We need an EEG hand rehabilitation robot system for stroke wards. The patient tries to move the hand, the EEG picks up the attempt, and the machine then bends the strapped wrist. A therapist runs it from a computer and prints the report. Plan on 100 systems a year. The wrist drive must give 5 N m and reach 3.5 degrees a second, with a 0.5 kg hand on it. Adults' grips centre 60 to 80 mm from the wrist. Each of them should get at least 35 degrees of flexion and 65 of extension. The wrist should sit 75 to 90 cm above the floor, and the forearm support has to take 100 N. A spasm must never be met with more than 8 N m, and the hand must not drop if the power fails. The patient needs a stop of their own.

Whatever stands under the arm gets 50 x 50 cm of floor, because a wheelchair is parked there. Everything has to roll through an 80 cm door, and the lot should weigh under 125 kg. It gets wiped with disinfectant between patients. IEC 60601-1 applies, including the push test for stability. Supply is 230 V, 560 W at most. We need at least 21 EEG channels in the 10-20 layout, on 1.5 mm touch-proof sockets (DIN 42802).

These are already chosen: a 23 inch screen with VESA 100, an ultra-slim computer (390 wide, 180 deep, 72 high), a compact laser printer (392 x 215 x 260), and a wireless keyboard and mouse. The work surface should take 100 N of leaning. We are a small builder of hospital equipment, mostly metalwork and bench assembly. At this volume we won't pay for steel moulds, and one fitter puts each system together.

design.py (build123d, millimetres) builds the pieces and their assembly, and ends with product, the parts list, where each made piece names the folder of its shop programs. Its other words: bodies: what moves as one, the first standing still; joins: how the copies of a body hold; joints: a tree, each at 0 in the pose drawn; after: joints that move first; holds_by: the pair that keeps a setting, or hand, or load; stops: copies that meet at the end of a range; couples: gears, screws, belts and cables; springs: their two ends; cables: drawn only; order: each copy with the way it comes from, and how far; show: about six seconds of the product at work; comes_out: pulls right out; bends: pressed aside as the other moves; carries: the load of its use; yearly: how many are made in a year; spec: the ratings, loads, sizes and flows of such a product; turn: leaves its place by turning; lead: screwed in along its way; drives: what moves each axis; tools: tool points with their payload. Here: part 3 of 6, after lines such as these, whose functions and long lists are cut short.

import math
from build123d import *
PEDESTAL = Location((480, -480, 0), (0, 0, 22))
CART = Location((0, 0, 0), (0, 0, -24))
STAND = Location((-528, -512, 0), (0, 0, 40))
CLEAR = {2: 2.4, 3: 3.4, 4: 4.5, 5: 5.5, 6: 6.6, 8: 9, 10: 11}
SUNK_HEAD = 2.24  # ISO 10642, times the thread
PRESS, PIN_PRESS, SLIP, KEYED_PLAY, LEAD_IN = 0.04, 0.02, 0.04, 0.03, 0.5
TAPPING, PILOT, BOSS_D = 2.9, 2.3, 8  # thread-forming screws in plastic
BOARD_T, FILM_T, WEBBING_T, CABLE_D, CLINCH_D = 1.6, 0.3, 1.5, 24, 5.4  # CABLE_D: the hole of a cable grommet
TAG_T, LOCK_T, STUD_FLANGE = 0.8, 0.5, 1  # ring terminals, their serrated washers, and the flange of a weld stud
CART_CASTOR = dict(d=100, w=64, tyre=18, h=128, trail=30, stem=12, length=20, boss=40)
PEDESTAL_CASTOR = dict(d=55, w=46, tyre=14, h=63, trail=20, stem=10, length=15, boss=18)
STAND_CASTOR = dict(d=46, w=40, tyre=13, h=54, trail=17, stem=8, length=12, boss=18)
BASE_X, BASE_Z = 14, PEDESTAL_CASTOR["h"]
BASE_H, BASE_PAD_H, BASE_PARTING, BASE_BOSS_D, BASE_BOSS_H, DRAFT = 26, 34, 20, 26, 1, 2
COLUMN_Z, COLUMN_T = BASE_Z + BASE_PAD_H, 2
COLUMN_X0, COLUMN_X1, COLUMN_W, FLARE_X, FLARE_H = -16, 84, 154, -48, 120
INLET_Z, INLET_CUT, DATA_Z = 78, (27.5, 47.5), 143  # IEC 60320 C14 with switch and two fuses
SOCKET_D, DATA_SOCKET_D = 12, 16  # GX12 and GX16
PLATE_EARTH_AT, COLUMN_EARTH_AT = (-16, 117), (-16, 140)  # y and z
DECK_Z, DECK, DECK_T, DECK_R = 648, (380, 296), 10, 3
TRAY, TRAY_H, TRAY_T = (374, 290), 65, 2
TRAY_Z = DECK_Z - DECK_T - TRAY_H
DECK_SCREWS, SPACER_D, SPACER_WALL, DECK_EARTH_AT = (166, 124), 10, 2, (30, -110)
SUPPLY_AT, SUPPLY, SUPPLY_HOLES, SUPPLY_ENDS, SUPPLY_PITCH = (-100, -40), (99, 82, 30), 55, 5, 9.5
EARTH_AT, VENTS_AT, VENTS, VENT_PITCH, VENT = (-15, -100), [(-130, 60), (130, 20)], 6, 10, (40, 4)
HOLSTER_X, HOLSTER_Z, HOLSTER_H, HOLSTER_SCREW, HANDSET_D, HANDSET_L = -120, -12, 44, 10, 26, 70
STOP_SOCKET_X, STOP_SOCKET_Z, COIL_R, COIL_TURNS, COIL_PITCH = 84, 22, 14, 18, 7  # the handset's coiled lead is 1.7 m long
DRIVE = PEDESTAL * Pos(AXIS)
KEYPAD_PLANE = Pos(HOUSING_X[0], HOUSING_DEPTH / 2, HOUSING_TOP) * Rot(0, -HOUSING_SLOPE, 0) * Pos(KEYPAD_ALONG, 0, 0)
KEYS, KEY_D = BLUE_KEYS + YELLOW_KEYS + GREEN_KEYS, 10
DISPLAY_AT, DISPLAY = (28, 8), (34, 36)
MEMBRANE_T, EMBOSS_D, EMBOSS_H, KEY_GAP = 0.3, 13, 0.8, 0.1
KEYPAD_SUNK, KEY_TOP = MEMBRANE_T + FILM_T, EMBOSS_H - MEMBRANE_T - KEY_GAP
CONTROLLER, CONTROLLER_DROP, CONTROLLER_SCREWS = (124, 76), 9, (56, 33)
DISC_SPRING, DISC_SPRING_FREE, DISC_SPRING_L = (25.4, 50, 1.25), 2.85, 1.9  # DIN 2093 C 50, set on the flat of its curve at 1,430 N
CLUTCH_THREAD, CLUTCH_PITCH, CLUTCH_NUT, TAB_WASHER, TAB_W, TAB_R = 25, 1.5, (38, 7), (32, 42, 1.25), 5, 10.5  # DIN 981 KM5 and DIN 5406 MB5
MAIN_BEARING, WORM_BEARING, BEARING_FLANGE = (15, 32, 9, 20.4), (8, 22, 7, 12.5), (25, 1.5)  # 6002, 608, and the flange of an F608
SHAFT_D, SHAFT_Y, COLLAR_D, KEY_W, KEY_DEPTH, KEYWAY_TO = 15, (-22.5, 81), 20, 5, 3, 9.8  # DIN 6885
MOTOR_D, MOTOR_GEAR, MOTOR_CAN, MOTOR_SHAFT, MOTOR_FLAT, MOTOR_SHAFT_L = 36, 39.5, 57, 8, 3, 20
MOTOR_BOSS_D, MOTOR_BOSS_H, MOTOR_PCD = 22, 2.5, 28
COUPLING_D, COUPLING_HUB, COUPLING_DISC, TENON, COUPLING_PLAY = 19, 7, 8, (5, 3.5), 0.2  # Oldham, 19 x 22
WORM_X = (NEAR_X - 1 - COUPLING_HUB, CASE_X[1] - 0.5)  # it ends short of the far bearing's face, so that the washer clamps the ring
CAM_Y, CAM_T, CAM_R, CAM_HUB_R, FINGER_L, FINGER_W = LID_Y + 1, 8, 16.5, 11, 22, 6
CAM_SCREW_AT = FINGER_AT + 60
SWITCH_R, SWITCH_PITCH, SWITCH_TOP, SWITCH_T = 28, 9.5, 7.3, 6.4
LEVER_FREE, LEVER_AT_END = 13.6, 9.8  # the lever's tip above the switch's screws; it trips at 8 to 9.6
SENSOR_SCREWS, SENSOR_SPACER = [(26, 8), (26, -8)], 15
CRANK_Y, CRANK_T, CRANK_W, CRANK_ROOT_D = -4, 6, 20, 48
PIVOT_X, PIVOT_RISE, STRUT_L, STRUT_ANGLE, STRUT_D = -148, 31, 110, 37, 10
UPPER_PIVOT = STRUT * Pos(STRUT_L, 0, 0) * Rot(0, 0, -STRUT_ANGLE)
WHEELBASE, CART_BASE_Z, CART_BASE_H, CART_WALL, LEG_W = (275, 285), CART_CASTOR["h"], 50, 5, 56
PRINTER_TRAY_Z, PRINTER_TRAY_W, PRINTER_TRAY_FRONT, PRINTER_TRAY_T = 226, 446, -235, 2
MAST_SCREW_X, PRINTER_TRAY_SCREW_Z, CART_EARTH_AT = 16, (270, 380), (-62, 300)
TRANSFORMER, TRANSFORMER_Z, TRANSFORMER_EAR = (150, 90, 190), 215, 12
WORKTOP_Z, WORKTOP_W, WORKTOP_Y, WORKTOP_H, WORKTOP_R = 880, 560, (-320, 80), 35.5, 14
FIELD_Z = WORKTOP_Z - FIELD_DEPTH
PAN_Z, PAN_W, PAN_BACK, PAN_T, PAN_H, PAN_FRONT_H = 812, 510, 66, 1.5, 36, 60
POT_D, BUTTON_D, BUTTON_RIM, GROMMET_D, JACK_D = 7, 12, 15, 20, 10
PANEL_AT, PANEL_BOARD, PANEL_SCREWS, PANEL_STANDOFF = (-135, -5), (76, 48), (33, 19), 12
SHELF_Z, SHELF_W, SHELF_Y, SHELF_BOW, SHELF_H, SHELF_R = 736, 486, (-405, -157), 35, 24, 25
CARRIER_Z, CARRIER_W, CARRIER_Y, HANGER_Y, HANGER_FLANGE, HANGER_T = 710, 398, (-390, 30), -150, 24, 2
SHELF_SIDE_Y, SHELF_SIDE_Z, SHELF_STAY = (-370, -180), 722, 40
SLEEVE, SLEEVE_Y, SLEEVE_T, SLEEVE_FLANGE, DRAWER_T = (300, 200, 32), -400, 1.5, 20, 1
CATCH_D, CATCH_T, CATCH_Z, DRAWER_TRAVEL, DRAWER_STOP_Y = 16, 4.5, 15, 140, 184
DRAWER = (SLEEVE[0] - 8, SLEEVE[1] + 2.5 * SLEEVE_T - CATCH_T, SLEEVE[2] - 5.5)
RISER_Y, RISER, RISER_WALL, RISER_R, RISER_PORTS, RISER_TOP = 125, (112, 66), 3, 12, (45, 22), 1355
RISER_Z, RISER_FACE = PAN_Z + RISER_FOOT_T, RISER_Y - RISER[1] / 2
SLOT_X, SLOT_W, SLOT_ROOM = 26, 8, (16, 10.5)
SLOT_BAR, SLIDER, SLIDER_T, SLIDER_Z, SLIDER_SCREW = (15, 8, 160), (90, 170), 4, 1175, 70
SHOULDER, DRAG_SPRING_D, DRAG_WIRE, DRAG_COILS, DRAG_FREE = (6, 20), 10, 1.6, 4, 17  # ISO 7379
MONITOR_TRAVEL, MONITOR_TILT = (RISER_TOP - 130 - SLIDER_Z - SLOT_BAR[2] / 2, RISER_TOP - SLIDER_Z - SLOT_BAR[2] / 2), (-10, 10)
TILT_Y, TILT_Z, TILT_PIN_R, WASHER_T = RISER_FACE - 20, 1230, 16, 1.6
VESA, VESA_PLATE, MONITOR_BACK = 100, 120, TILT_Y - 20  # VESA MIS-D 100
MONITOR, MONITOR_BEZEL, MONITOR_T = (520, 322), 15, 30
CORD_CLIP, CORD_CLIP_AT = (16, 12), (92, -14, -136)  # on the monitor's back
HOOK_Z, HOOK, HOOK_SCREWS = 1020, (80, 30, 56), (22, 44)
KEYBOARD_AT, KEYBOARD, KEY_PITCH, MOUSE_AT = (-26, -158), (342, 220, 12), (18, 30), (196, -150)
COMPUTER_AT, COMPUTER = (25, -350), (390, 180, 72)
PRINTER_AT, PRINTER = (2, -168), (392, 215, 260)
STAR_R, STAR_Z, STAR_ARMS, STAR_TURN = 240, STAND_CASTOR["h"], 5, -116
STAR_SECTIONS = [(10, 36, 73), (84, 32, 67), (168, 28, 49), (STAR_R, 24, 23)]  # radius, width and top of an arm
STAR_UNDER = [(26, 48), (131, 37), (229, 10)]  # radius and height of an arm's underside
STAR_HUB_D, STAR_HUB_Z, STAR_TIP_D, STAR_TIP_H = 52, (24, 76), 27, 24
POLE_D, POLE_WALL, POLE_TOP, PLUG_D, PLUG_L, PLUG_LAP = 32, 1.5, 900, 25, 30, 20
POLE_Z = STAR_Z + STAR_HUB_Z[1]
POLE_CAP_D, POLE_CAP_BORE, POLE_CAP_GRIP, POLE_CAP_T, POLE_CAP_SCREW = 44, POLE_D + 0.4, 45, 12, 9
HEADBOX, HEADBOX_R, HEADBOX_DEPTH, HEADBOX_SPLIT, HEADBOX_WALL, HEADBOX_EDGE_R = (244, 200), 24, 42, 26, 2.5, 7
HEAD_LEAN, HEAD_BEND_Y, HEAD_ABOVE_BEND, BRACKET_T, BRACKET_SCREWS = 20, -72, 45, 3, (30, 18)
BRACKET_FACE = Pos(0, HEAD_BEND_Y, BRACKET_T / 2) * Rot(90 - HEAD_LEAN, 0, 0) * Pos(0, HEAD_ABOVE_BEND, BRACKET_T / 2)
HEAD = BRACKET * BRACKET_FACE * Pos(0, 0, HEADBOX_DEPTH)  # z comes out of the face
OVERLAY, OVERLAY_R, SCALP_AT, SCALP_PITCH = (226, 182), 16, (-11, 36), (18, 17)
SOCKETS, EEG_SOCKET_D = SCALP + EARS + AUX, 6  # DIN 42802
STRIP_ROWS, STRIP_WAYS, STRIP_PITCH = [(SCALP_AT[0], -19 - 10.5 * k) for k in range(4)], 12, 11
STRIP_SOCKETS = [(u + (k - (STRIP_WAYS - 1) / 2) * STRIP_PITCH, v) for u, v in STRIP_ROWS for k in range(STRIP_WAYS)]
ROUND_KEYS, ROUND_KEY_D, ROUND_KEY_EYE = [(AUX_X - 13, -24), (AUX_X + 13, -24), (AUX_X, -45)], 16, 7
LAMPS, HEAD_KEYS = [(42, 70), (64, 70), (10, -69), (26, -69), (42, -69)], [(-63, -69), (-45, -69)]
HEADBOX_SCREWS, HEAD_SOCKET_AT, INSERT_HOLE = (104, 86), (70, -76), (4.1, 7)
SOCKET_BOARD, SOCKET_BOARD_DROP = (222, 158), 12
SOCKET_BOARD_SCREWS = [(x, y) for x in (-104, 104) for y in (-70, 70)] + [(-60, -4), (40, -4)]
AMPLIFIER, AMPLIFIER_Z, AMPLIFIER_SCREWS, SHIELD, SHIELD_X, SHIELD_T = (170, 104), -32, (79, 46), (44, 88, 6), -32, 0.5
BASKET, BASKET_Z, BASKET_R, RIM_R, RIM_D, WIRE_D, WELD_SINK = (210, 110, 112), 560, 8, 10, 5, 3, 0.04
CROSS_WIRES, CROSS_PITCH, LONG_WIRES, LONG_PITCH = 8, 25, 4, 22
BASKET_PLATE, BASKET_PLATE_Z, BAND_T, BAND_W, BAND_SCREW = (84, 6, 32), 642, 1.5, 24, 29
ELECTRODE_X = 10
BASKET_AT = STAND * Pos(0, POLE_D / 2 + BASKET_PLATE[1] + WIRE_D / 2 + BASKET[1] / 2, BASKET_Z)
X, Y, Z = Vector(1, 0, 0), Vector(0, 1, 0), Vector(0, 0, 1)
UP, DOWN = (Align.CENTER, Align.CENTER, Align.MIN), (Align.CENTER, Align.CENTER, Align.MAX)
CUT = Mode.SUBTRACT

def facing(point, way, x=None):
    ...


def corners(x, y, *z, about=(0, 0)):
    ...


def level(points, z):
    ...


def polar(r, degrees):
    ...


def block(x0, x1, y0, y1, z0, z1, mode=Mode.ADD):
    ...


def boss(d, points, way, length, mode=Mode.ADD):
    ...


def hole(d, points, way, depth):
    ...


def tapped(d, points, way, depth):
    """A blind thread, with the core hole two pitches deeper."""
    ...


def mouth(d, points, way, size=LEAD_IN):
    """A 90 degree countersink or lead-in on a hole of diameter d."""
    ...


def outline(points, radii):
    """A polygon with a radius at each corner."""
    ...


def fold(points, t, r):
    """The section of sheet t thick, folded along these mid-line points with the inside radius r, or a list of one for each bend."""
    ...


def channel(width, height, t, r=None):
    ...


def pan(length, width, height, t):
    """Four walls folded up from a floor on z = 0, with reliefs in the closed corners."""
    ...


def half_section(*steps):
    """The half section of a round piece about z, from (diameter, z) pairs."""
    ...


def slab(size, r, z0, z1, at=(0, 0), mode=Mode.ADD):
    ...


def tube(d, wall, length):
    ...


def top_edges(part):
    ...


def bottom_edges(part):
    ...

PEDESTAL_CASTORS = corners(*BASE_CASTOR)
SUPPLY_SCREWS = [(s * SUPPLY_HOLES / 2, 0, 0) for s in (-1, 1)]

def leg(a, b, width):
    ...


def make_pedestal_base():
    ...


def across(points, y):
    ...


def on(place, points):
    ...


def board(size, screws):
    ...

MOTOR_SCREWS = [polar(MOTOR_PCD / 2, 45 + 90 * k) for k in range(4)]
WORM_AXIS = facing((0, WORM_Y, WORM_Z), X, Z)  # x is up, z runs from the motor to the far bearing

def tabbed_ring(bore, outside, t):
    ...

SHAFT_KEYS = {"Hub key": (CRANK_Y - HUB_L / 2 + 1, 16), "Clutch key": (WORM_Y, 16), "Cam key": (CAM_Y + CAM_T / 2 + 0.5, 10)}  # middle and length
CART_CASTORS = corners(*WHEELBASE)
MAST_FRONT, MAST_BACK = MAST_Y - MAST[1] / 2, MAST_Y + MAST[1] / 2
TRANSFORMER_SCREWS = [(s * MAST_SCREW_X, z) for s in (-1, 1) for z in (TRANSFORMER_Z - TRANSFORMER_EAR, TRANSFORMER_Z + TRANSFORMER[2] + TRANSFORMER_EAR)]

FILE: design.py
def make_slot_bar():
    with BuildPart() as bar:
        block(-SLOT_BAR[0] / 2, SLOT_BAR[0] / 2, 0, SLOT_BAR[1], -SLOT_BAR[2] / 2, SLOT_BAR[2] / 2)
        hole(5, [(0, 0, s * SLIDER_SCREW) for s in (-1, 1)], Y, SLOT_BAR[1])
    return bar.part


def make_monitor_slider():
    """Its origin lies on the tilt axis."""
    t, reach, middle = SLIDER_T, RISER_FACE - TILT_Y, SLIDER_Z - TILT_Z
    with BuildPart() as slider:
        extrude(Plane((0, reach, middle), x_dir=-X) * channel(SLIDER[0], reach + 10, t), SLIDER[1] / 2, both=True)
        for s in (-1, 1):
            block(s * (SLIDER[0] / 2 - 2.5 * t), s * SLIDER[0], -reach, reach, middle - SLIDER[1], -TILT_PIN_R - 10, CUT)  # the cheeks end well above the knobs
        hole(CLEAR[6], [(s * SLOT_X, reach, middle + SLIDER_SCREW) for s in (-1, 1)], -Y, t)
        hole(CLEAR[5], [(s * SLOT_X, reach, middle - SLIDER_SCREW) for s in (-1, 1)], -Y, t)
        with BuildSketch(Plane.XZ.offset(-reach)):
            with Locations((0, middle)):
                SlotOverall(MONITOR_TRAVEL[1] - MONITOR_TRAVEL[0] + SOCKET_HEAD[5][0], SOCKET_HEAD[5][0] + 1, rotation=90)  # the stop screw's head runs here
        extrude(amount=t, mode=CUT)
        hole(6.4, [(-SLIDER[0] / 2, 0, 0)], X, SLIDER[0])
        with BuildSketch(Plane.YZ):
            SlotArc(Edge.make_circle(TILT_PIN_R, start_angle=270 + MONITOR_TILT[0], end_angle=270 + MONITOR_TILT[1]), CLEAR[4])
        extrude(amount=SLIDER[0], both=True, mode=CUT)
    return slider.part


YOKE_W = SLIDER[0] + 2 * WASHER_T + 2 * SLIDER_T


def make_monitor_yoke():
    t, back = SLIDER_T, MONITOR_BACK - TILT_Y
    with BuildPart() as yoke:
        extrude(Plane.XY.shift_origin((0, back, 0)) * channel(YOKE_W, 10 - back, t), TILT_PIN_R + 10, both=True)
        block(2.5 * t - YOKE_W / 2, YOKE_W / 2 - 2.5 * t, back, back + t, -VESA_PLATE / 2, VESA_PLATE / 2)
        with BuildSketch(Plane.XZ.offset(-back)):
            with Locations((0, VESA / 2), (0, -VESA / 2)):
                RectangleRounded(VESA_PLATE, VESA_PLATE - VESA, 6)
        extrude(amount=-t)
        hole(CLEAR[4], across(corners(VESA / 2, VESA / 2), back), Y, t)
        hole(6.4, [(-YOKE_W / 2, 0, 0)], X, YOKE_W)
        hole(4, [(-YOKE_W / 2, 0, -TILT_PIN_R)], X, YOKE_W)
    return yoke.part


def make_cable_holder():
    length, width, height = HOOK
    with BuildPart() as hook:
        extrude(Plane.XZ * outline([(0, 0), (length, height - 22), (length, height), (0, height)], (0, 6, 4, 0)), width / 2, both=True)
        extrude(Plane.XZ * outline([(4, 8), (length - 4, height - 19), (length - 4, height), (4, height)], (0, 4, 0, 0)), width / 2 - 3, both=True, mode=CUT)
        hole(CLEAR[3], [(0, 0, z) for z in HOOK_SCREWS], X, 4)
        hole(9, [(4, 0, z) for z in HOOK_SCREWS], X, length)
    return hook.part


# ---- EEG stand
STAR_CASTORS = [polar(STAR_R, 360 * k / STAR_ARMS) for k in range(STAR_ARMS)]


def star_underside(z0=0):
    """The room under the arms, a ring about the hub; in the mould it is a core."""
    (r0, h0), middle, (r1, h1) = STAR_UNDER
    with BuildSketch(Plane.XZ) as shape:
        with BuildLine():
            ThreePointArc((r0, h0), middle, (r1, h1))
            Polyline((r1, h1), (r1 + 1, z0), (0, z0), (0, STAR_HUB_Z[0]), (r0 - 3, STAR_HUB_Z[0]), (r0, h0))
        make_face()
    with BuildPart() as room:
        revolve(shape.sketch, Axis.Z)
    return room.part


def star_body():
    """Hub, arms and tips, full down to the parting."""
    lean = math.tan(math.radians(DRAFT))
    with BuildPart() as arm:
        loft([Plane.YZ.offset(r) * outline([(-w / 2 - top * lean / 2, 0), (w / 2 + top * lean / 2, 0), (w / 2 - top * lean / 2, top), (-w / 2 + top * lean / 2, top)], (0, 0, w / 3, w / 3)) for r, w, top in STAR_SECTIONS])
    with BuildPart() as tip:
        Cone(STAR_TIP_D / 2 + 0.5, STAR_TIP_D / 2 - 0.5, STAR_TIP_H, align=UP)
        fillet(top_edges(tip), 6)
    with BuildPart() as body:
        Cone(STAR_HUB_D / 2 + 3, STAR_HUB_D / 2 - 1, STAR_HUB_Z[1], align=UP)
        fillet(top_edges(body), 4)
        with PolarLocations(0, STAR_ARMS):
            add(arm.part)
        with Locations(*STAR_CASTORS):
            add(tip.part)
    return body.part


def make_star_base():
    with BuildPart() as base:
        add(star_body())
        add(star_underside(-1), mode=CUT)
        hole(PLUG_D, [(0, 0, STAR_HUB_Z[1])], -Z, PLUG_L + 1)
        with Locations((0, 0, STAR_HUB_Z[1] - PLUG_L - 1)):
            Cone(0, PLUG_D / 2, 0.3 * PLUG_D, align=DOWN, mode=CUT)  # the drill's point
        hole(CLEAR[10], [(0, 0, 0)], Z, STAR_HUB_Z[1])
        tapped(8, level(STAR_CASTORS, 0), Z, STAND_CASTOR["length"] + 2.5)
    return base.part


def make_pole():
    with BuildPart() as pole:
        tube(POLE_D, POLE_WALL, POLE_TOP - POLE_Z)
    return pole.part


def plug_profile():
    inside = POLE_D - 2 * POLE_WALL - 0.1
    return [(PLUG_D - 2, -PLUG_L), (PLUG_D - 0.05, 1 - PLUG_L), (PLUG_D - 0.05, 0), (inside, 0), (inside, PLUG_LAP - 1), (inside - 2, PLUG_LAP)]


def make_pole_plug():
    with BuildPart() as plug:
        revolve(half_section((0, -PLUG_L), *plug_profile(), (0, PLUG_LAP)), Axis.Z)
        tapped(10, [(0, 0, -PLUG_L)], Z, 22)
    return plug.part


def pole_cap_profile():
    return [(POLE_CAP_D - 2, -POLE_CAP_GRIP), (POLE_CAP_D, 1 - POLE_CAP_GRIP), (POLE_CAP_D, POLE_CAP_T - 1), (POLE_CAP_D - 2, POLE_CAP_T)]


def make_pole_cap():
    with BuildPart() as cap:
        revolve(half_section((0, -POLE_CAP_GRIP), *pole_cap_profile(), (0, POLE_CAP_T)), Axis.Z)
        hole(POLE_CAP_BORE, [(0, 0, 0)], -Z, POLE_CAP_GRIP)
        mouth(POLE_CAP_BORE, [(0, 0, -POLE_CAP_GRIP)], Z)
        tapped(5, [(0, s * POLE_CAP_SCREW, POLE_CAP_T) for s in (-1, 1)], -Z, 8.3)
        hole(5, [(0, 0, -POLE_CAP_GRIP / 2)], Y, POLE_CAP_D)
    return cap.part


def make_head_bracket():
    t, (rise, run) = BRACKET_T, polar(2 * HEAD_ABOVE_BEND - 15, HEAD_LEAN)
    with BuildPart() as bracket:
        extrude(Plane.YZ * fold([(POLE_CAP_D / 2, t / 2), (HEAD_BEND_Y, t / 2), (HEAD_BEND_Y + run, t / 2 + rise)], t, t), POLE_CAP_D / 2, both=True)
        with BuildSketch(Plane(BRACKET_FACE)):
            RectangleRounded(2 * BRACKET_SCREWS[0] + 18, 2 * BRACKET_SCREWS[1] + 26, 6)
        extrude(amount=-t)
        hole(CLEAR[4], on(BRACKET_FACE, corners(*BRACKET_SCREWS, 0)), -Plane(BRACKET_FACE).z_dir, t)
        hole(CLEAR[5], [(0, s * POLE_CAP_SCREW, 0) for s in (-1, 1)], Z, t)
    return bracket.part


def headbox_body(inset, z0=None, z1=None):
    with BuildPart() as body:
        slab([s - 2 * inset for s in HEADBOX], HEADBOX_R - inset, inset - HEADBOX_DEPTH, -inset)
        fillet(top_edges(body) + bottom_edges(body), HEADBOX_EDGE_R - inset)
        if z0:
            split(bisect_by=Plane.XY.offset(z0), keep=Keep.TOP)
        if z1:
            split(bisect_by=Plane.XY.offset(z1), keep=Keep.BOTTOM)
    return body.part


def face_holes(play):
    for d, points in ((EEG_SOCKET_D, SOCKETS + STRIP_SOCKETS), (ROUND_KEY_D, ROUND_KEYS), (KEY_D, HEAD_KEYS), (3, LAMPS)):
        hole(d + play, level(points, 0), -Z, HEADBOX_WALL)


def make_headbox_front():
    with BuildPart() as front:
        add(headbox_body(0, z0=-HEADBOX_SPLIT))
        add(headbox_body(HEADBOX_WALL), mode=CUT)
        slab([s + 0.6 for s in OVERLAY], OVERLAY_R + 0.3, -FILM_T, 0, mode=CUT)
        for points, z in ((corners(*HEADBOX_SCREWS), -HEADBOX_SPLIT), (SOCKET_BOARD_SCREWS, -SOCKET_BOARD_DROP)):
            boss(BOSS_D, level(points, z), Z, -z - 1)
            hole(INSERT_HOLE[0], level(points, z), Z, INSERT_HOLE[1])
        face_holes(0.6)
    return front.part


def make_headbox_back():
    floor, closing = -HEADBOX_DEPTH, corners(*HEADBOX_SCREWS)
    with BuildPart() as back:
        add(headbox_body(0, z1=-HEADBOX_SPLIT))
        slab([s - 2 * HEADBOX_WALL - 0.6 for s in HEADBOX], HEADBOX_R - HEADBOX_WALL - 0.3, -HEADBOX_SPLIT, 2.5 - HEADBOX_SPLIT)  # lip
        add(headbox_body(HEADBOX_WALL, z1=-HEADBOX_SPLIT - 2), mode=CUT)
        slab([s - 4 * HEADBOX_WALL for s in HEADBOX], HEADBOX_R - 2 * HEADBOX_WALL, -HEADBOX_SPLIT - 2, 0, mode=CUT)
        boss(BOSS_D + 2, level(closing, floor + 1), Z, HEADBOX_DEPTH - HEADBOX_SPLIT - 1)
        hole(CLEAR[3], level(closing, floor), Z, HEADBOX_DEPTH)
        hole(6.4, level(closing, floor), Z, HEADBOX_DEPTH - HEADBOX_SPLIT - 2.5)
        boss(BOSS_D, corners(*AMPLIFIER_SCREWS, floor + 1), Z, AMPLIFIER_Z - floor - 1)
        hole(INSERT_HOLE[0], corners(*AMPLIFIER_SCREWS, AMPLIFIER_Z), -Z, INSERT_HOLE[1])
        boss(BOSS_D + 3, corners(*BRACKET_SCREWS, floor + 1), Z, 7)
        hole(5.1, corners(*BRACKET_SCREWS, floor), Z, 6.8)
        hole(SOCKET_D + 0.4, level([HEAD_SOCKET_AT], floor), Z, HEADBOX_WALL)
    return back.part


def make_overlay():
    with BuildPart() as film:
        slab(OVERLAY, OVERLAY_R, -FILM_T, 0)
        face_holes(0.4)
    return film.part


def make_socket_board():
    with BuildPart() as pcb:
        board(SOCKET_BOARD, SOCKET_BOARD_SCREWS)
    return pcb.part


def make_amplifier_board():
    with BuildPart() as pcb:
        board(AMPLIFIER, corners(*AMPLIFIER_SCREWS))
    return pcb.part


def make_shield():
    with BuildPart() as shield:
        pan(*SHIELD, SHIELD_T)
    return shield.part


def wire(points, d, r):
    with BuildLine() as path:
        FilletPolyline(*points, radius=r)
    with BuildSketch(Plane(path.line @ 0, z_dir=path.line % 0)) as section:
        Circle(d / 2)
    sweep(section.sketch, path.line)


def rim_path():
    x, y = [s / 2 + (WIRE_D + RIM_D) / 2 - WELD_SINK for s in BASKET[:2]]
    return [(0.2, y, 0), (x, y, 0), (x, -y, 0), (-x, -y, 0), (-x, y, 0), (-0.2, y, 0)]


def stirrup_path(span, z0):
    return [(-span / 2, 0, BASKET[2]), (-span / 2, 0, z0), (span / 2, 0, z0), (span / 2, 0, BASKET[2])]


def make_basket_rim():
    with BuildPart() as rim:
        wire(rim_path(), RIM_D, RIM_R)
    return rim.part


def make_cross_wire():
    with BuildPart() as stirrup:
        wire(stirrup_path(BASKET[1], 0), WIRE_D, BASKET_R)
    return stirrup.part


def make_long_wire():
    with BuildPart() as stirrup:
        wire(stirrup_path(BASKET[0], WIRE_D - WELD_SINK), WIRE_D, BASKET_R)
    return stirrup.part


def make_basket_plate():
    w, t, h = BASKET_PLATE
    with BuildPart() as plate:
        slab((w, h), 4, 0, t)
        hole(5, [(s * BAND_SCREW, 0, 0) for s in (-1, 1)], Z, t)
    return plate.part


BAND_EAR = POLE_D / 2 - 0.5 - BAND_T / 2  # the ears stand off the plate, so that the screws squeeze the pole

def make_pole_band():
    side, tip = (POLE_D + BAND_T) / 2, BAND_SCREW + 9
    with BuildPart() as band:
        with BuildSketch():
            for s in (-1, 1):
                add(fold([(s * side, 0), (s * side, BAND_EAR), (s * tip, BAND_EAR)], BAND_T, BAND_T))
            with BuildLine():
                ThreePointArc((-side - BAND_T / 2, 0), (0, -side - BAND_T / 2), (side + BAND_T / 2, 0))
                Line((side + BAND_T / 2, 0), (-side - BAND_T / 2, 0))
            make_face()
            Circle(POLE_D / 2, mode=CUT)
        extrude(amount=BAND_W / 2, both=True)
        hole(CLEAR[5], [(s * BAND_SCREW, POLE_D, 0) for s in (-1, 1)], -Y, POLE_D * 0.6)
    return band.part


# ---- Bought: fasteners and machine parts
SOCKET_HEAD = {2: (3.8, 1.5), 3: (5.5, 2.5), 4: (7, 3), 5: (8.5, 4), 6: (10, 5), 8: (13, 6), 10: (16, 8)}  # ISO 4762: head, key
BUTTON_HEAD = {3: (5.7, 2), 4: (7.6, 2.5), 5: (9.5, 3), 6: (10.5, 4)}  # ISO 7380


def shank(d, length):
    return [(0, -length), (0.78 * d, -length), (d, 0.12 * d - length)]


def key_socket(across_flats, top, depth):
    with BuildSketch(Plane.XY.offset(top)) as socket:
        RegularPolygon(across_flats / 2, 6, major_radius=False)
    extrude(socket.sketch, -depth, mode=CUT)


def make_socket_screw(d, length):
    head, key = SOCKET_HEAD[d]
    with BuildPart() as screw:
        revolve(half_section(*shank(d, length), (d, 0), (head, 0), (head, 0.9 * d), (0.9 * head, d), (0, d)), Axis.Z)
        key_socket(key, d, 0.55 * d)
    return screw.part


def make_button_screw(d, length):
    head, key = BUTTON_HEAD[d]
    with BuildPart() as screw:
        revolve(half_section(*shank(d, length), (d, 0), (head, 0), (head, 0.08 * d), (0.9 * head, 0.22 * d), (0.68 * head, 0.43 * d), (0.41 * head, 0.55 * d), (0, 0.55 * d)), Axis.Z)
        key_socket(key, 0.55 * d, 0.35 * d)
    return screw.part


def make_sunk_screw(d, length):
    with BuildPart() as screw:
        revolve(half_section(*shank(d, length), (d, (1 - SUNK_HEAD) * d / 2), (SUNK_HEAD * d, 0), (0, 0)), Axis.Z)
        key_socket(BUTTON_HEAD[d][1], 0, 0.44 * d)
    return screw.part


def make_set_screw(d, length):
    with BuildPart() as screw:
        revolve(half_section(*shank(d, length), (d, 0), (0, 0)), Axis.Z)
        key_socket(d / 2, 0, 1.9)
    return screw.part


def make_tapping_screw(d, length):
    head, high = 1.9 * d, 0.83 * d
    with BuildPart() as screw:
        revolve(half_section((0, -length), (0.2 * d, -length), (d, 0.8 * d - length), (d, 0), (head, 0), (head, 0.55 * high), (0.65 * head, high), (0, high)), Axis.Z)
        with Locations((0, 0, high)):
            for turn in (0, 90):
                Box(0.5 * head, 0.2 * d, 0.5 * high, rotation=(0, 0, turn), align=DOWN, mode=CUT)
    return screw.part


def make_nut(d, across_flats, height):
    with BuildPart() as nut:
        with BuildSketch():
            RegularPolygon(across_flats / 2, 6, major_radius=False)
            Circle(d / 2, mode=CUT)
        extrude(amount=height)
    return nut.part


def make_ring(bore, outside, height):
    """A washer, spacer sleeve or bearing ring."""
    with BuildPart() as ring:
        tube(outside, (outside - bore) / 2, height)
    return ring.part


def make_insert(d, length):
    with BuildPart() as insert:
        Cylinder((d + 1) / 2, length, align=DOWN)
        hole(d, [(0, 0, 0)], -Z, length)
    return insert.part


def make_shoulder_screw():
    """ISO 7379; the shoulder seats on z = 0."""
    d, length = SHOULDER
    with BuildPart() as screw:
        revolve(half_section(*shank(5, 9.5), (5, -2.4), (3.9, -2.4), (3.9, 0), (d, 0), (d, length), (10, length), (10, length + 4), (9, length + 4.5), (0, length + 4.5)), Axis.Z)
        key_socket(3, length + 4.5, 2.5)
    return screw.part


def make_stay():
    with BuildPart() as stay:
        add(make_nut(4, 7, SHELF_STAY))
        boss(4, [(0, 0, 0)], Z, SHELF_STAY - 8)
        revolve(half_section(*shank(4, 8), (4, 0), (0, 0)), Axis.Z)
    return stay.part


def make_weld_stud():
    with BuildPart() as stud:
        revolve(half_section((0, 0), (5.5, 0), (5.5, STUD_FLANGE), (4, STUD_FLANGE), (4, 11.6), (3.2, 12), (0, 12)), Axis.Z)
    return stud.part


def make_pot_magnet():
    with BuildPart() as magnet:
        Cylinder(CATCH_D / 2, CATCH_T, align=UP)
        revolve(half_section(*shank(3, 7), (3, 0), (0, 0)), Axis.Z)
    return magnet.part


def make_inner_ring(bearing):
    return make_ring(bearing[0], bearing[3], bearing[2])


def make_outer_ring(bearing):
    return make_ring(bearing[3] + 0.2, bearing[1], bearing[2])


def make_flanged_ring():
    with BuildPart() as ring:
        add(make_outer_ring(WORM_BEARING))
        with Locations((0, 0, WORM_BEARING[2] - BEARING_FLANGE[1])):
            add(make_ring(WORM_BEARING[1], *BEARING_FLANGE))
    return ring.part


def make_coupling_hub():
    """Its face lies on z = 0, and its tenon runs along y."""
    with BuildPart() as hub:
        boss(COUPLING_D, [(0, 0, -COUPLING_HUB)], Z, COUPLING_HUB + TENON[1])
        for s in (-1, 1):
            block(s * TENON[0] / 2, s * COUPLING_D, -COUPLING_D, COUPLING_D, 0, TENON[1], CUT)
        hole(MOTOR_SHAFT + KEYED_PLAY, [(0, 0, -COUPLING_HUB)], Z, COUPLING_HUB + TENON[1])
        hole(4, [(0, 0, -COUPLING_HUB / 2)], X, COUPLING_D)
    return hub.part


def make_coupling_disc():
    w, depth = TENON[0] + KEYED_PLAY, TENON[1] + COUPLING_PLAY
    with BuildPart() as disc:
        boss(COUPLING_D, [(0, 0, COUPLING_PLAY)], Z, COUPLING_DISC - 2 * COUPLING_PLAY)
        Box(COUPLING_D, w, depth, align=UP, mode=CUT)
        with Locations((0, 0, COUPLING_DISC)):
            Box(w, COUPLING_D, depth, align=DOWN, mode=CUT)
    return disc.part


def make_disc_spring():
    """As set, with its inner edge on z = 0."""
    bore, outside, t = DISC_SPRING
    with BuildPart() as spring:
        revolve(half_section((bore, 0), (outside, DISC_SPRING_L - t), (outside, DISC_SPRING_L), (bore, t)), Axis.Z)
    return spring.part


def make_clutch_nut():
    d, height = CLUTCH_NUT
    with BuildPart() as nut:
        tube(d, (d - CLUTCH_THREAD) / 2, height)
        with PolarLocations(d / 2, 4):
            Box(4, TAB_W, height, align=UP, mode=CUT)
    return nut.part


def make_tab_washer():
    """One of its teeth is bent into a slot of the nut."""
    ring, teeth, t = TAB_WASHER
    slot = CLUTCH_NUT[0] / 2 - 2
    with BuildPart() as washer:
        tabbed_ring(CLUTCH_THREAD + 0.1, ring, t)
        with PolarLocations((ring + teeth) / 4 - 0.5, 12, 360 / 13, 360 * 12 / 13):
            Box((teeth - ring) / 2 + 1, 4, t, align=UP)
        block(ring / 2 - 1, slot + t, -2, 2, 0, t)
        block(slot, slot + t, -2, 2, -3, 0)
    return washer.part


def make_pin(d, length):
    with BuildPart() as pin:
        Cylinder(d / 2, length, align=UP)
        chamfer(pin.edges().filter_by(GeomType.CIRCLE), d / 10)
    return pin.part


def make_clinch_nut():
    with BuildPart() as nut:
        revolve(half_section((4, -0.9), (CLINCH_D, -0.9), (CLINCH_D, 0), (7.9, 0), (7.9, 2), (4, 2)), Axis.Z)
    return nut.part


def make_parallel_key(length):
    with BuildPart() as key:
        with BuildSketch():
            SlotOverall(length, KEY_W)
        extrude(amount=KEY_W)
    return key.part


def make_star_knob(d, height, thread, stud):
    """DIN 6336."""
    neck = height / 2
    with BuildPart() as knob:
        with BuildSketch(Plane.XY.offset(neck)) as star:
            Circle(d / 2)
            with PolarLocations(d * 0.56, 7):
                Circle(d * 0.15, mode=CUT)
            fillet(star.vertices(), d * 0.06)
        extrude(amount=height - neck)
        chamfer(top_edges(knob), 1)
        hole(d * 0.55, [(0, 0, height)], -Z, 0.8)
        Cylinder(thread, neck, align=UP)
        revolve(half_section(*shank(thread, stud), (thread, 0), (0, 0)), Axis.Z)
    return knob.part


def make_clamping_lever(reach, height, thread, stud):
    """Its arm points along x; lifted, it can be set to another angle."""
    with BuildPart() as lever:
        Cylinder(thread + 1, height, align=UP)
        with BuildSketch(Plane.XY.offset(height - 8)):
            leg((0, 0), (reach - 4.5, 0), 9)
        extrude(amount=8)
        revolve(half_section(*shank(thread, stud), (thread, 0), (0, 0)), Axis.Z)
    return lever.part


# ---- Bought: twin-wheel castors; the stem's collar seats on z = 0, and the wheels trail toward +x
def axle(c, y=0):
    return c["trail"], y, c["d"] / 2 - c["h"]


def make_castor_stem(c):
    with BuildPart() as stem:
        Cylinder(c["stem"] / 2, c["length"], align=UP)
        chamfer(top_edges(stem), 0.8)
        with BuildSketch():
            RegularPolygon(c["stem"] * 0.8, 6, major_radius=False)
        extrude(amount=-c["stem"] / 3)
        Cylinder(4, c["d"] * 0.4, align=DOWN)
    return stem.part


def make_castor_hood(c, shroud=False):
    r, gap = c["d"] / 2, c["w"] - 2 * c["tyre"]
    with BuildPart() as hood:
        with Locations((0, 0, -c["stem"] / 3 - 0.2)):
            Cylinder(c["boss"] / 2, c["h"] - r, align=DOWN)
        fillet(hood.edges().filter_by(GeomType.CIRCLE), c["boss"] / 5)
        if shroud:
            with BuildSketch(Plane.XZ):
                with Locations(axle(c)[::2]):
                    Circle(r + 3)
                    Rectangle(4 * r, 4 * r, rotation=-35, align=(Align.CENTER, Align.MAX), mode=CUT)
            extrude(amount=c["w"] / 2 - 1, both=True)
        boss(c["d"] * 0.92, [axle(c, -gap / 2)], Y, gap)
        for side in (-1, 1):
            hole(c["d"] + 2, [axle(c, side * (gap / 2 - 0.4))], side * Y, c["w"])
        hole(8.2, [axle(c, -c["w"])], Y, 2 * c["w"])
        hole(8.2, [(0, 0, 0)], -Z, c["d"] * 0.4 + 0.2)
    return hood.part


def make_castor_wheels(c):
    with BuildPart() as wheels:
        for side in (-1, 1):
            boss(c["d"], [axle(c, side * c["w"] / 2)], -side * Y, c["tyre"])
        fillet(wheels.edges().filter_by(GeomType.CIRCLE), c["tyre"] / 4)
        boss(8, [axle(c, 2 - c["w"] / 2)], Y, c["w"] - 4)
        for side in (-1, 1):
            hole(c["d"] * 0.82, [axle(c, side * c["w"] / 2)], -side * Y, 1.5)
    return wheels.part


def make_castor_disc(c, open_part=0):
    with BuildPart() as disc:
        Cylinder(c["d"] * 0.41, 3, align=UP)
        fillet(top_edges(disc), 1.4)
        if open_part:
            Cylinder(c["d"] * open_part / 2, 3, align=UP, mode=CUT)
    return disc.part


def make_castor_pedal(c, angle):
    # The brake lever, fixed on the hood in its off position
    r, gap = c["d"] / 2, c["w"] - 2 * c["tyre"]
    with BuildPart() as pedal:
        with Locations(Pos(axle(c)) * Rot(0, -angle, 0)):
            block(r * 0.8, r + 6, 1 - gap / 2, gap / 2 - 1, -r / 6, r / 6)
            block(r + 3, r + 10, -c["w"] / 4, c["w"] / 4, 0, r / 6)
        hole(c["d"] * 0.92, [axle(c, -c["w"])], Y, 2 * c["w"])
    return pedal.part


# ---- Bought: electrics
def make_gear_motor():
    end = -MOTOR_GEAR - MOTOR_CAN
    with BuildPart() as motor:
        revolve(half_section((0, end - 2), (11, end - 2), (11, end), (MOTOR_D - 2, end), (MOTOR_D - 0.4, end + 1), (MOTOR_D - 0.4, -MOTOR_GEAR), (MOTOR_D, -MOTOR_GEAR), (MOTOR_D, 0), (MOTOR_BOSS_D, 0), (MOTOR_BOSS_D, MOTOR_BOSS_H), (0, MOTOR_BOSS_H)), Axis.Z)
        hole(3, level(MOTOR_SCREWS, 0), -Z, 7)
        hole(MOTOR_SHAFT + 0.2, [(0, 0, MOTOR_BOSS_H)], -Z, MOTOR_BOSS_H + 7)
        with Locations((0, -12, end), (0, 12, end)):
            Box(3, 0.5, 6, align=DOWN)  # terminals
    return motor.part


def make_motor_shaft():
    with BuildPart() as shaft:
        boss(MOTOR_SHAFT, [(0, 0, -7)], Z, MOTOR_SHAFT_L + 7)
        chamfer(top_edges(shaft), 0.4)
        block(MOTOR_FLAT, MOTOR_SHAFT, -MOTOR_SHAFT, MOTOR_SHAFT, MOTOR_SHAFT_L - 15, MOTOR_SHAFT_L, CUT)
    return shaft.part


def make_limit_switch():
    with BuildPart() as switch:
        block(-9.9, 9.9, -2.9, SWITCH_TOP, -SWITCH_T / 2, SWITCH_T / 2)
        hole(2.35, [(s * SWITCH_PITCH / 2, 0, -SWITCH_T / 2) for s in (-1, 1)], Z, SWITCH_T)
        boss(2, [(2.5, SWITCH_TOP, 0)], Y, 1.3)
        with Locations((-8, -6, 0), (0.8, -6, 0), (8, -6, 0)):
            Box(0.5, 6.4, 3.2)
    return switch.part


def make_switch_lever():
    t = 0.3
    with BuildPart() as lever:
        extrude(fold([(9, SWITCH_TOP + t / 2), (7, SWITCH_TOP + t / 2), (-7.5, LEVER_FREE - t / 2)], t, t), 1.8, both=True)
    return lever.part


def make_angle_sensor():
    with BuildPart() as sensor:
        slab((42, 24), 2, 0, BOARD_T, at=(10, 0))
        Box(5, 4, 1.6, align=DOWN)
        block(-9, -3, -6, 6, BOARD_T, 6)  # keyed socket
        hole(3.2, level(SENSOR_SCREWS, 0), Z, BOARD_T)
    return sensor.part


def make_key(d, height, eye=0):
    with BuildPart() as key:
        Cylinder(d / 2, height, align=UP)
        fillet(top_edges(key), 0.8)
        if eye:
            hole(eye, [(0, 0, height)], -Z, 2.5)
        block(-d, d, -d, d, 0, 3.5, CUT)
        Box(6, 6, 3.5, align=UP)
    return key.part


def make_display():
    with BuildPart() as display:
        Box(DISPLAY[0] + 4, DISPLAY[1] + 2, 5, align=UP)
        Box(*DISPLAY, CONTROLLER_DROP - MEMBRANE_T - KEY_GAP, align=UP)
    return display.part


def make_inlet():
    w, h = INLET_CUT
    with BuildPart() as inlet:
        slab((w + 3.5, h + 4), 2, 0, 3)
        slab((w - 0.4, h - 0.4), 2.3, -24, 0)
        with BuildSketch(Plane.XY.offset(3)):
            with Locations((0, -13.5)):
                Polygon((-12.3, -8.3), (12.3, -8.3), (12.3, 3.3), (7.3, 8.3), (-7.3, 8.3), (-12.3, 3.3), align=None)
        extrude(amount=-16.5, mode=CUT)
        with Locations((-7, -15.5, -14), (7, -15.5, -14), (0, -11.5, -14)):
            Box(2, 4, 15.5, align=UP)
        with Locations((-7, 14, -24), (7, 14, -24), (0, -11.5, -24)):
            Box(0.8, 4.8, 8, align=DOWN)  # switched live and neutral, earth
        block(-12, 12, -3.5, 4, 3, 3.6)  # fuse drawer
        with Locations(Location((0, 14, 3), (0, -9, 0))):
            Box(17.6, 12.6, 5)  # rocker
        for side in (-1, 1):
            with BuildSketch(Plane.XZ):
                Polygon((side * (w / 2 - 0.5), -COLUMN_T - 0.1), (side * (w / 2 + 0.6), -COLUMN_T - 0.1), (side * (w / 2 - 0.5), -COLUMN_T - 7), align=None)
            extrude(amount=4, both=True)
    return inlet.part


SUPPLY_TERMINALS = [(SUPPLY[0] / 2 - 8, 3 - SUPPLY[1] / 2 + (k + 0.5) * SUPPLY_PITCH) for k in range(SUPPLY_ENDS)]


def make_power_supply():
    length, width, height = SUPPLY
    with BuildPart() as supply:
        block(-length / 2, length / 2 - 17, -width / 2, width / 2, 0, height)
        Box(length, width, 4, align=UP)
        block(length / 2 - 17, length / 2 - 2, 2 - width / 2, 4 - width / 2 + SUPPLY_ENDS * SUPPLY_PITCH, 0, height - 13)
        boss(6.6, level(SUPPLY_TERMINALS, height - 13), Z, 2.5)
        with Locations((-8.5, 0, height)):
            with GridLocations(10, 10, 6, 6):
                Cylinder(2.5, 2, mode=CUT)
        hole(3, SUPPLY_SCREWS, Z, 5)
    return supply.part


def make_panel_part(barrel, head, proud, behind):
    """A socket or button with its head on z = 0 and its threaded barrel through the panel."""
    with BuildPart() as part:
        Cylinder(head / 2, proud, align=UP)
        chamfer(top_edges(part), min(0.6, proud / 3))
        Cylinder(barrel / 2, behind, align=DOWN)
        hole(barrel * 0.65, [(0, 0, proud)], -Z, proud * 0.8)
    return part.part


def socket_pins(barrel, ways):
    return [polar(barrel * 0.2, 360 * k / ways) for k in range(ways)]


def make_round_socket(barrel, ways):
    with BuildPart() as socket:
        add(make_panel_part(barrel, barrel + 3, 6, 11))
        boss(1, level(socket_pins(barrel, ways), 1), Z, 4.5)
    return socket.part


def make_cable_plug():
    with BuildPart() as plug:
        revolve(half_section((0, 1.2), (SOCKET_D * 0.65, 1.2), (SOCKET_D * 0.65, 6), (15, 6), (15, 16), (11, 18), (9, 30), (0, 30)), Axis.Z)
        hole(1, level(socket_pins(SOCKET_D, 2), 1), Z, 5)
    return plug.part


def make_handset():
    with BuildPart() as handset:
        Cylinder(HANDSET_D / 2, HANDSET_L - 6, align=UP)
        fillet(top_edges(handset), 4)
        Cylinder(5, HANDSET_L, align=UP)
        boss(HANDSET_D - 2, [(0, 0, HANDSET_L)], -Z, 3)  # the mushroom stays down until it is turned
    return handset.part


def make_potentiometer():
    with BuildPart() as pot:
        Cylinder(8.5, 9, align=DOWN)
        Cylinder(POT_D / 2, 7, align=UP)
        Cylinder(3, 20, align=UP)
    return pot.part


def make_control_knob():
    with BuildPart() as knob:
        with BuildSketch():
            Circle(15)
            with PolarLocations(16.5, 10):
                Circle(3, mode=CUT)
        extrude(amount=20)
        hole(16, [(0, 0, 0)], Z, 4)
        hole(6, [(0, 0, 0)], Z, 16.2)
    return knob.part


def make_grommet(d, wall, slit=0):
    with BuildPart() as grommet:
        revolve(half_section((d - 6, 1.5), (d + 3, 1.5), (d + 5, 0), (d, 0), (d, -wall), (d + 3, -wall), (d, -wall - 2), (d - 6, -wall - 2)), Axis.Z, 360 - slit)
    return grommet.part


def make_transformer():
    w, depth, h = TRANSFORMER
    with BuildPart() as unit:
        slab((w, depth), 6, 0, h, at=(0, depth / 2))
        block(-w / 4, w / 4, 0, 2, -2 * TRANSFORMER_EAR, h + 2 * TRANSFORMER_EAR)
        hole(CLEAR[5], [(x, 0, z - TRANSFORMER_Z) for x, z in TRANSFORMER_SCREWS], Y, 2)
        with Locations((0, depth * 0.6, h)):
            with GridLocations(34, 0, 4, 1):
                Box(24, 17, 10, align=DOWN, mode=CUT)  # IEC 60320 C13 outlets
        block(-40, -16, depth - 14, depth, 25, 42, CUT)  # C14 inlet
        block(10, 32, depth, depth + 4, 22, 48)  # switch with breaker
    return unit.part


def make_eeg_socket():
    with BuildPart() as socket:
        Cylinder(EEG_SOCKET_D / 2, SOCKET_BOARD_DROP, align=UP)
        hole(4, [(0, 0, SOCKET_BOARD_DROP)], -Z, 8)
    return socket.part


def make_socket_strip():
    ways = [((k - (STRIP_WAYS - 1) / 2) * STRIP_PITCH, 0) for k in range(STRIP_WAYS)]
    with BuildPart() as strip:
        Box(STRIP_WAYS * STRIP_PITCH - 3, 8, 4, align=UP)
        boss(EEG_SOCKET_D, level(ways, 0), Z, SOCKET_BOARD_DROP)
        hole(4, level(ways, SOCKET_BOARD_DROP), -Z, 8)
    return strip.part


def make_eeg_plug():
    with BuildPart() as plug:
        revolve(half_section((0, -7), (4, -7), (4, 0), (5.5, 0), (5.5, 13), (3, 20), (0, 20)), Axis.Z)
    return plug.part


def make_electrode():
    """Its jaws grip the basket's rim, which runs along y through the origin."""
    with BuildPart() as electrode:
        add(revolve(half_section((0, -76), (12, -76), (14, -74), (14, -30), (11, -24), (11, 6), (4, 14), (0, 14)), Axis.Z, mode=Mode.PRIVATE).moved(Pos(ELECTRODE_X, 0, 0)))
        block(-RIM_D / 2 - 2, ELECTRODE_X, -3, 3, -8, RIM_D / 2 + 2)
        block(-RIM_D / 2, RIM_D / 2, -3, 3, -8, RIM_D / 2, CUT)
    return electrode.part


# ---- Bought: computer goods; computer and printer stand on z = 0 with their fronts at y = 0
def make_monitor():
    w, h = MONITOR
    with BuildPart() as monitor:
        extrude(Plane.XZ.offset(MONITOR_T) * outline(corners(w / 2, h / 2)[:2] + corners(w / 2, h / 2)[:1:-1], [5] * 4), -16)
        with BuildSketch(Plane.XZ.offset(MONITOR_T - 16)):
            RectangleRounded(w * 0.75, h * 0.75, 20)
        with BuildSketch(Plane.XZ):
            RectangleRounded(w * 0.55, h * 0.5, 20)
        loft()
        block(MONITOR_BEZEL - w / 2, w / 2 - MONITOR_BEZEL, -MONITOR_T, 3 - MONITOR_T, MONITOR_BEZEL + 4 - h / 2, h / 2 - MONITOR_BEZEL, CUT)
        hole(4, across(corners(VESA / 2, VESA / 2), 0), -Y, 11)
    return monitor.part


def make_cord_clip():
    with BuildPart() as clip:
        block(-CORD_CLIP[0] / 2, CORD_CLIP[0] / 2, 0, CORD_CLIP[1], -CORD_CLIP[0] / 2, CORD_CLIP[0] / 2)
        hole(6, [(-CORD_CLIP[0] / 2, CORD_CLIP[1] / 2, 0)], X, CORD_CLIP[0])
        block(-CORD_CLIP[0], CORD_CLIP[0], CORD_CLIP[1] / 2, CORD_CLIP[1], -2, 2, CUT)
    return clip.part


def make_screen():
    (w, h), edge = MONITOR, MONITOR_BEZEL + 1.2
    with BuildPart() as screen:
        block(edge - w / 2, w / 2 - edge, 1.5 - MONITOR_T, 3 - MONITOR_T, edge + 4 - h / 2, h / 2 - edge)
    return screen.part


def make_keyboard():
    (w, depth, h), (across_pitch, row_pitch) = KEYBOARD, KEY_PITCH
    keys = [((k - 8.5) * across_pitch + (4 if k > 13 else -2), (row - 2.9) * row_pitch, h) for row in range(6) for k in range(18) if row or not 3 < k < 9]
    with BuildPart() as keyboard:
        slab((w, depth), 12, 0, h)
        fillet(top_edges(keyboard), 3)
        block(24 - w / 2, w / 2 - 8, depth / 2 - 22, depth / 2 - 2, 0, h + 10)  # cell tube
        fillet(top_edges(keyboard), 5)
        with Locations(*keys):
            Box(across_pitch - 3, row_pitch - 5, 4, align=UP)
        with Locations((-2.5 * across_pitch - 2, -2.9 * row_pitch, h)):
            Box(5 * across_pitch - 3, row_pitch - 5, 4, align=UP)
    return keyboard.part


def make_mouse():
    with BuildPart() as mouse:
        for z, y, half_w, half_l in ((0, 0, 28, 56), (8, -1, 29, 56), (18, -5, 25, 47), (26, -12, 16, 29), (28, -15, 7, 11)):
            with BuildSketch(Plane.XY.offset(z)):
                with Locations((0, y)):
                    Ellipse(half_w, half_l)
        loft()
        block(-0.5, 0.5, 6, 60, 12, 30, CUT)  # seams of the buttons
        block(-30, 30, 5, 6, 12, 30, CUT)
        boss(20, [(-3, 24, 16)], X, 6)  # scroll wheel
    return mouse.part


BEZEL_T, BAY, COVER_SEAM_Z = 12, (-5, 178, 42, 68), 48


def make_computer_case():
    w, depth, h = COMPUTER
    with BuildPart() as case:
        block(-w / 2, w / 2, BEZEL_T, depth, 0, h)
        fillet(case.edges().filter_by(Axis.Y), 3)
        block(-w / 2 + 3, w / 2 - 3, 1, BEZEL_T, 0, 5)
        block(BAY[0], BAY[1], 4, BEZEL_T, *BAY[2:])  # disc drive
        block(BAY[0] + 25, BAY[1] - 10, 2.5, 4, BAY[2] + 10, BAY[3] - 4)
        block(BAY[1] - 48, BAY[1] - 32, 2.5, 4, BAY[2] + 3, BAY[2] + 7)  # its eject button and lamp
        hole(4, [(BAY[1] - 20, 4, BAY[2] + 5)], Y, 1.5)
        for side in (-1, 1):
            block(side * (w / 2 - 1), side * w / 2, BEZEL_T, depth, COVER_SEAM_Z, COVER_SEAM_Z + 1.5, CUT)  # seam of the cover, and its screw
            hole(7, [(side * w / 2, BEZEL_T + 14, COVER_SEAM_Z - 6)], -side * X, 1.5)
    return case.part


def make_computer_bezel():
    w, _, h = COMPUTER
    with BuildPart() as bezel:
        block(-w / 2, w / 2, 0, BEZEL_T, 5, h)
        fillet(bezel.edges().filter_by(Axis.Z).group_by(Axis.Y)[0], 4)
        extrude(Plane.XZ.offset(3) * outline([(12 - w / 2, 7), (w / 2 - 18, 7), (w / 2 - 18, 23), (12 - w / 2, 23)], [7] * 4), -3)
        block(BAY[0], BAY[1], 0, BEZEL_T, *BAY[2:], CUT)
        extrude(Plane.YZ.offset(BAY[0]) * outline([(0, 25), (BEZEL_T - 1, BAY[2]), (0, BAY[2])], [0] * 3), BAY[1] - BAY[0], mode=CUT)  # slope under the drive
        with Locations(((BAY[0] - w / 2) / 2 - 8, -3, 15)):
            with Locations(*[(6 * k, 0, 0) for k in range(-12, 13)]):
                Box(2.5, 4, 10, mode=CUT)  # row of vents
        hole(4, [(6, -3, 15), (15, -3, 15)], Y, 2)  # lamps
        block(52, 53, -3, 0, 7, 23, CUT)  # seam of the socket panel
        for k in range(6):
            block(10 - w / 2, BAY[0] - 16, 0, BEZEL_T, 27 + 7 * k, 31 + 7 * k, CUT)  # grille
        for x in (62, 96):
            block(x, x + 16, -3, BEZEL_T, 11, 18, CUT)  # USB
        hole(9, [(134, -3, 15), (158, -3, 15)], Y, BEZEL_T + 3)
        hole(14, [(-12, -3, 15)], Y, 2)
    return bezel.part


PRINTER_FRONT_T, PRINTER_BROW, PRINTER_WELL = 10, (55, 30), (-150, 135, 75, 165, 40)
PRINTER_PANEL = Pos(0, PRINTER_FRONT_T, PRINTER[2] - PRINTER_BROW[1]) * Rot(math.degrees(math.atan2(PRINTER_BROW[1], PRINTER_BROW[0] - PRINTER_FRONT_T)), 0, 0) * Pos(0, 27, 0)


def make_printer_case():
    (w, depth, h), (x0, x1, y0, y1, sunk) = PRINTER, PRINTER_WELL
    with BuildPart() as case:
        extrude(Plane.YZ * outline([(PRINTER_FRONT_T, 5), (depth, 5), (depth, h), (PRINTER_BROW[0], h), (PRINTER_FRONT_T, h - PRINTER_BROW[1])], (0, 0, 8, 10, 0)), w / 2, both=True)
        boss(24, corners(w / 2 - 25, depth / 2 - 30, 0, about=(0, depth / 2)), Z, 5)
        block(x0, w / 2 - 20, y1 + 6, y1 + 26, h, h + 9)  # paper stop
        block(x0, x1, y0, y1, h - sunk, h, CUT)
        for side in (-1, 1):
            for y, z in (((40, 43), (15, 170)), ((40, depth - 8), (170, 173)), ((138, 141), (173, 250)), ((20, 22), (15, 170)), ((75, 92), (80, 125)), ((150, 195), (188, 240))):
                block(side * (w / 2 - 2), side * w / 2, *y, *z, CUT)  # door, grip and vent
            with Locations((side * (w / 2 - 1), 172.5, 214)):
                with Locations(*[(0, 0, 7 * k) for k in range(-3, 4)]):
                    Box(2, 45, 2.5)  # louvres
        with Locations(PRINTER_PANEL):
            with Locations((-150, 0)):
                with GridLocations(16, 11, 3, 4):
                    Box(12, 7, 3)
            with Locations((-90, 0), (85, 9), (85, -9)):
                Box(20, 12, 3)
            with Locations((-52, 0), (62, 0)):
                Box(1.5, 52, 2, mode=CUT)
            with Locations((165, 4)):
                Box(13, 6, 12, mode=CUT)  # USB
    return case.part


def make_printer_front():
    w, _, h = PRINTER
    with BuildPart() as front:
        block(-w / 2, w / 2, 0, PRINTER_FRONT_T, 5, h - PRINTER_BROW[1])
        fillet(front.edges().filter_by(Axis.Z).group_by(Axis.Y)[0], 8)
        for z in (48, 180):
            block(-w / 2, w / 2, 0, 3, z, z + 2, CUT)
        with BuildSketch(Plane.XZ):
            with Locations((0, 34)):
                SlotOverall(115, 20)
        extrude(amount=-8, mode=CUT)  # grip of the paper tray
        block(w / 2 - 48, w / 2 - 34, 0, 2, 18, 34, CUT)  # paper gauge
    return front.part


def make_printer_well():
    x0, x1, y0, y1, sunk = PRINTER_WELL
    with BuildPart() as well:
        extrude(Plane.YZ.offset(x0) * outline([(y0, -sunk), (y1, -sunk), (y1, -1), (y1 - 8, -1), (y1 - 8, 6 - sunk), (y0, -3)], [0] * 6), x1 - x0)
        for x in range(x0 + 50, x1 - 40, 40):
            boss(14, [(x, y1 - 9, -12)], X, 18)  # exit rollers
    return well.part


def make_printer_display():
    with BuildPart() as display:
        Box(68, 18, 1, align=UP)
    return display.part


# ---- Places
def many(piece, frame, points, way=Z):
    return [frame * facing(p, way) * piece for p in points]


def each(piece, places):
    return [place * piece for place in places]


def castor_places(frame, points, z, trails):
    """trails: the ways in which the wheels trail, in degrees about the room's z."""
    return [Location(p, (0, 0, a)) for p, a in zip(on(frame, level(points, z)), trails)]


def disc_places(places, c):
    return [place * facing(axle(c, s * (c["w"] / 2 - 1.5)), s * Y) for place in places for s in (-1, 1)]


BASE = PEDESTAL * Pos(BASE_X, 0, BASE_Z)
COLUMN = PEDESTAL * Pos(0, 0, COLUMN_Z)
TABLE = PEDESTAL * Pos(0, 0, TRAY_Z)
TOP = PEDESTAL * Pos(0, 0, DECK_Z)
KEYPAD_AT = DRIVE * KEYPAD_PLANE
WORM = DRIVE * WORM_AXIS
SHAFT = DRIVE * facing((0, 0, 0), Y, X)
KEYED = SHAFT * Rot(0, 0, 180)  # x is the side of the keyways
COUPLING_HUBS = [WORM * facing((0, 0, WORM_X[0]), -Z, X), WORM * facing((0, 0, WORM_X[0] - COUPLING_DISC), Z, Y)]  # on the worm, and on the motor's shaft
HUB = DRIVE * Pos(0, CRANK_Y, 0) * Rot(90, 0, 0)
CAM = DRIVE * Pos(0, CAM_Y + CAM_T, 0) * Rot(90, 0, 0) * Rot(0, 0, 180)
CAM_SCREW = CAM * facing((*polar(SHAFT_D / 2 + 8, CAM_SCREW_AT), CAM_T / 2), (*polar(1, CAM_SCREW_AT), 0))
KEY_SEATS = {name: KEYED * facing((SHAFT_D / 2 - KEY_DEPTH, 0, y), X, Z) for name, (y, _) in SHAFT_KEYS.items()}
UPPER_EYE = UPPER_PIVOT * Rot(0, 0, STRUT_ANGLE + 180)
PLATE = COLUMN * facing((COLUMN_X1, 0, 0), X, Y)
INLET = PLATE * Pos(0, INLET_Z, COLUMN_T)
DATA_SOCKET = PLATE * Pos(0, DATA_Z, COLUMN_T)
STOP_SOCKET = TABLE * facing((STOP_SOCKET_X, -TRAY[1] / 2, STOP_SOCKET_Z), -Y)
HEAD_SOCKET = HEAD * facing((*HEAD_SOCKET_AT, -HEADBOX_DEPTH), -Z)
EARTHS = {  # the bare face that the ring terminals lie on, and how many wires end there
    "tray": (TABLE * Pos(*EARTH_AT, TRAY_T), 3),
    "cart": (CART * facing((CART_EARTH_AT[0], MAST_FRONT, CART_EARTH_AT[1]), Y, X), 1),
    "plate": (PLATE * facing((*PLATE_EARTH_AT, -STUD_FLANGE), -Z, X), 2),
    "column": (COLUMN * facing((COLUMN_X0 + COLUMN_T + STUD_FLANGE, *COLUMN_EARTH_AT), X, Y), 2),
    "deck": (TOP * facing((*DECK_EARTH_AT, -DECK_T), -Z, X), 1),
}
EARTH_TOPS = {name: face * Pos(0, 0, LOCK_T + wires * TAG_T) for name, (face, wires) in EARTHS.items()}
HOLSTER = TABLE * Location((HOLSTER_X, -TRAY[1] / 2, HOLSTER_Z), (0, 0, 180))  # on the patient's side
WORKTOP = CART * Pos(0, 0, WORKTOP_Z)
FIELD = CART * Pos(0, 0, FIELD_Z)
PANEL = CART * Pos(*PANEL_AT, PAN_Z + PAN_T + PANEL_STANDOFF)
RISER_AT = CART * Pos(0, RISER_Y, RISER_Z)
TILT = CART * Pos(0, TILT_Y, TILT_Z)
SCREEN = CART * Pos(0, MONITOR_BACK, TILT_Z)
DRAG_SEATS = [CART * facing((s * SLOT_X, RISER_FACE - SLIDER_T, SLIDER_Z + SLIDER_SCREW), -Y) for s in (-1, 1)]
SLEEVE_AT = CART * Pos(0, SLEEVE_Y, CARRIER_Z - SLEEVE[2])
CATCH = SLEEVE_AT * facing((0, DRAWER[1] + CATCH_T, CATCH_Z), -Y)
COMPUTER_PLACE = CART * Pos(*COMPUTER_AT, SHELF_Z)
PRINTER_PLACE = CART * Pos(*PRINTER_AT, PRINTER_TRAY_Z + PRINTER_TRAY_T)
STAR = STAND * Pos(0, 0, STAR_Z) * Rot(0, 0, STAR_TURN)
SOCKET_PLANE = HEAD * Pos(0, 0, -SOCKET_BOARD_DROP)
BAND = STAND * Pos(0, 0, BASKET_PLATE_Z)
CROSS_X = [(k - (CROSS_WIRES - 1) / 2) * CROSS_PITCH for k in range(CROSS_WIRES)]
LONG_Y = [(k - (LONG_WIRES - 1) / 2) * LONG_PITCH for k in range(LONG_WIRES)]
RIM_AT, RIM = BASKET_AT * Pos(0, 0, BASKET[2] - RIM_D / 2), rim_path()[1]
ELECTRODES = [RIM_AT * Location((k * CROSS_PITCH, -RIM[1], 0), (0, 0, 90)) for k in (2, 3)] + [RIM_AT * Location((RIM[0], k * LONG_PITCH, 0), (0, 0, 180)) for k in (-1, 0, 1)]
CASTORS = {
    "Pedestal": (PEDESTAL_CASTOR, castor_places(BASE, PEDESTAL_CASTORS, 0, (-35, -55, 145, -100))),
    "Cart": (CART_CASTOR, castor_places(CART, CART_CASTORS, CART_BASE_Z, (-15, -60, -84, -82))),
    "Stand": (STAND_CASTOR, castor_places(STAR, STAR_CASTORS, 0, (125, 150, -100, -70, 35))),
}

if __name__ == "__main__":
    small, large, light = (places for _, places in CASTORS.values())
    screw_3x6, screw_4x8, screw_4x10 = make_socket_screw(3, 6), make_button_screw(4, 8), make_button_screw(4, 10)
    screw_6x25, sunk_6x25 = make_socket_screw(6, 25), make_sunk_screw(6, 25)
    long_tapping, post_tapping = make_tapping_screw(TAPPING, 9.5), make_tapping_screw(3.9, 13)
    stud, nut_4 = make_pin(4, 12), make_nut(4, 7, 3.2)

    key, small_knob, board_insert = make_key(KEY_D, CONTROLLER_DROP + KEY_TOP), make_star_knob(25, 16, 5, 10), make_insert(3, 5)
    shaft_keys = {name: make_parallel_key(length) for name, (_, length) in SHAFT_KEYS.items()}
    assembly = Compound(children=[
        BASE * make_pedestal_base(),  # Pedestal base-1
        *each(make_castor_stem(PEDESTAL_CASTOR), small),  # Pedestal castor stem
        *each(make_castor_hood(PEDESTAL_CASTOR), small),  # Pedestal castor hood
        *each(make_castor_pedal(PEDESTAL_CASTOR, 30), small),  # Pedestal castor pedal
        *each(make_castor_wheels(PEDESTAL_CASTOR), small),  # Pedestal castor wheels
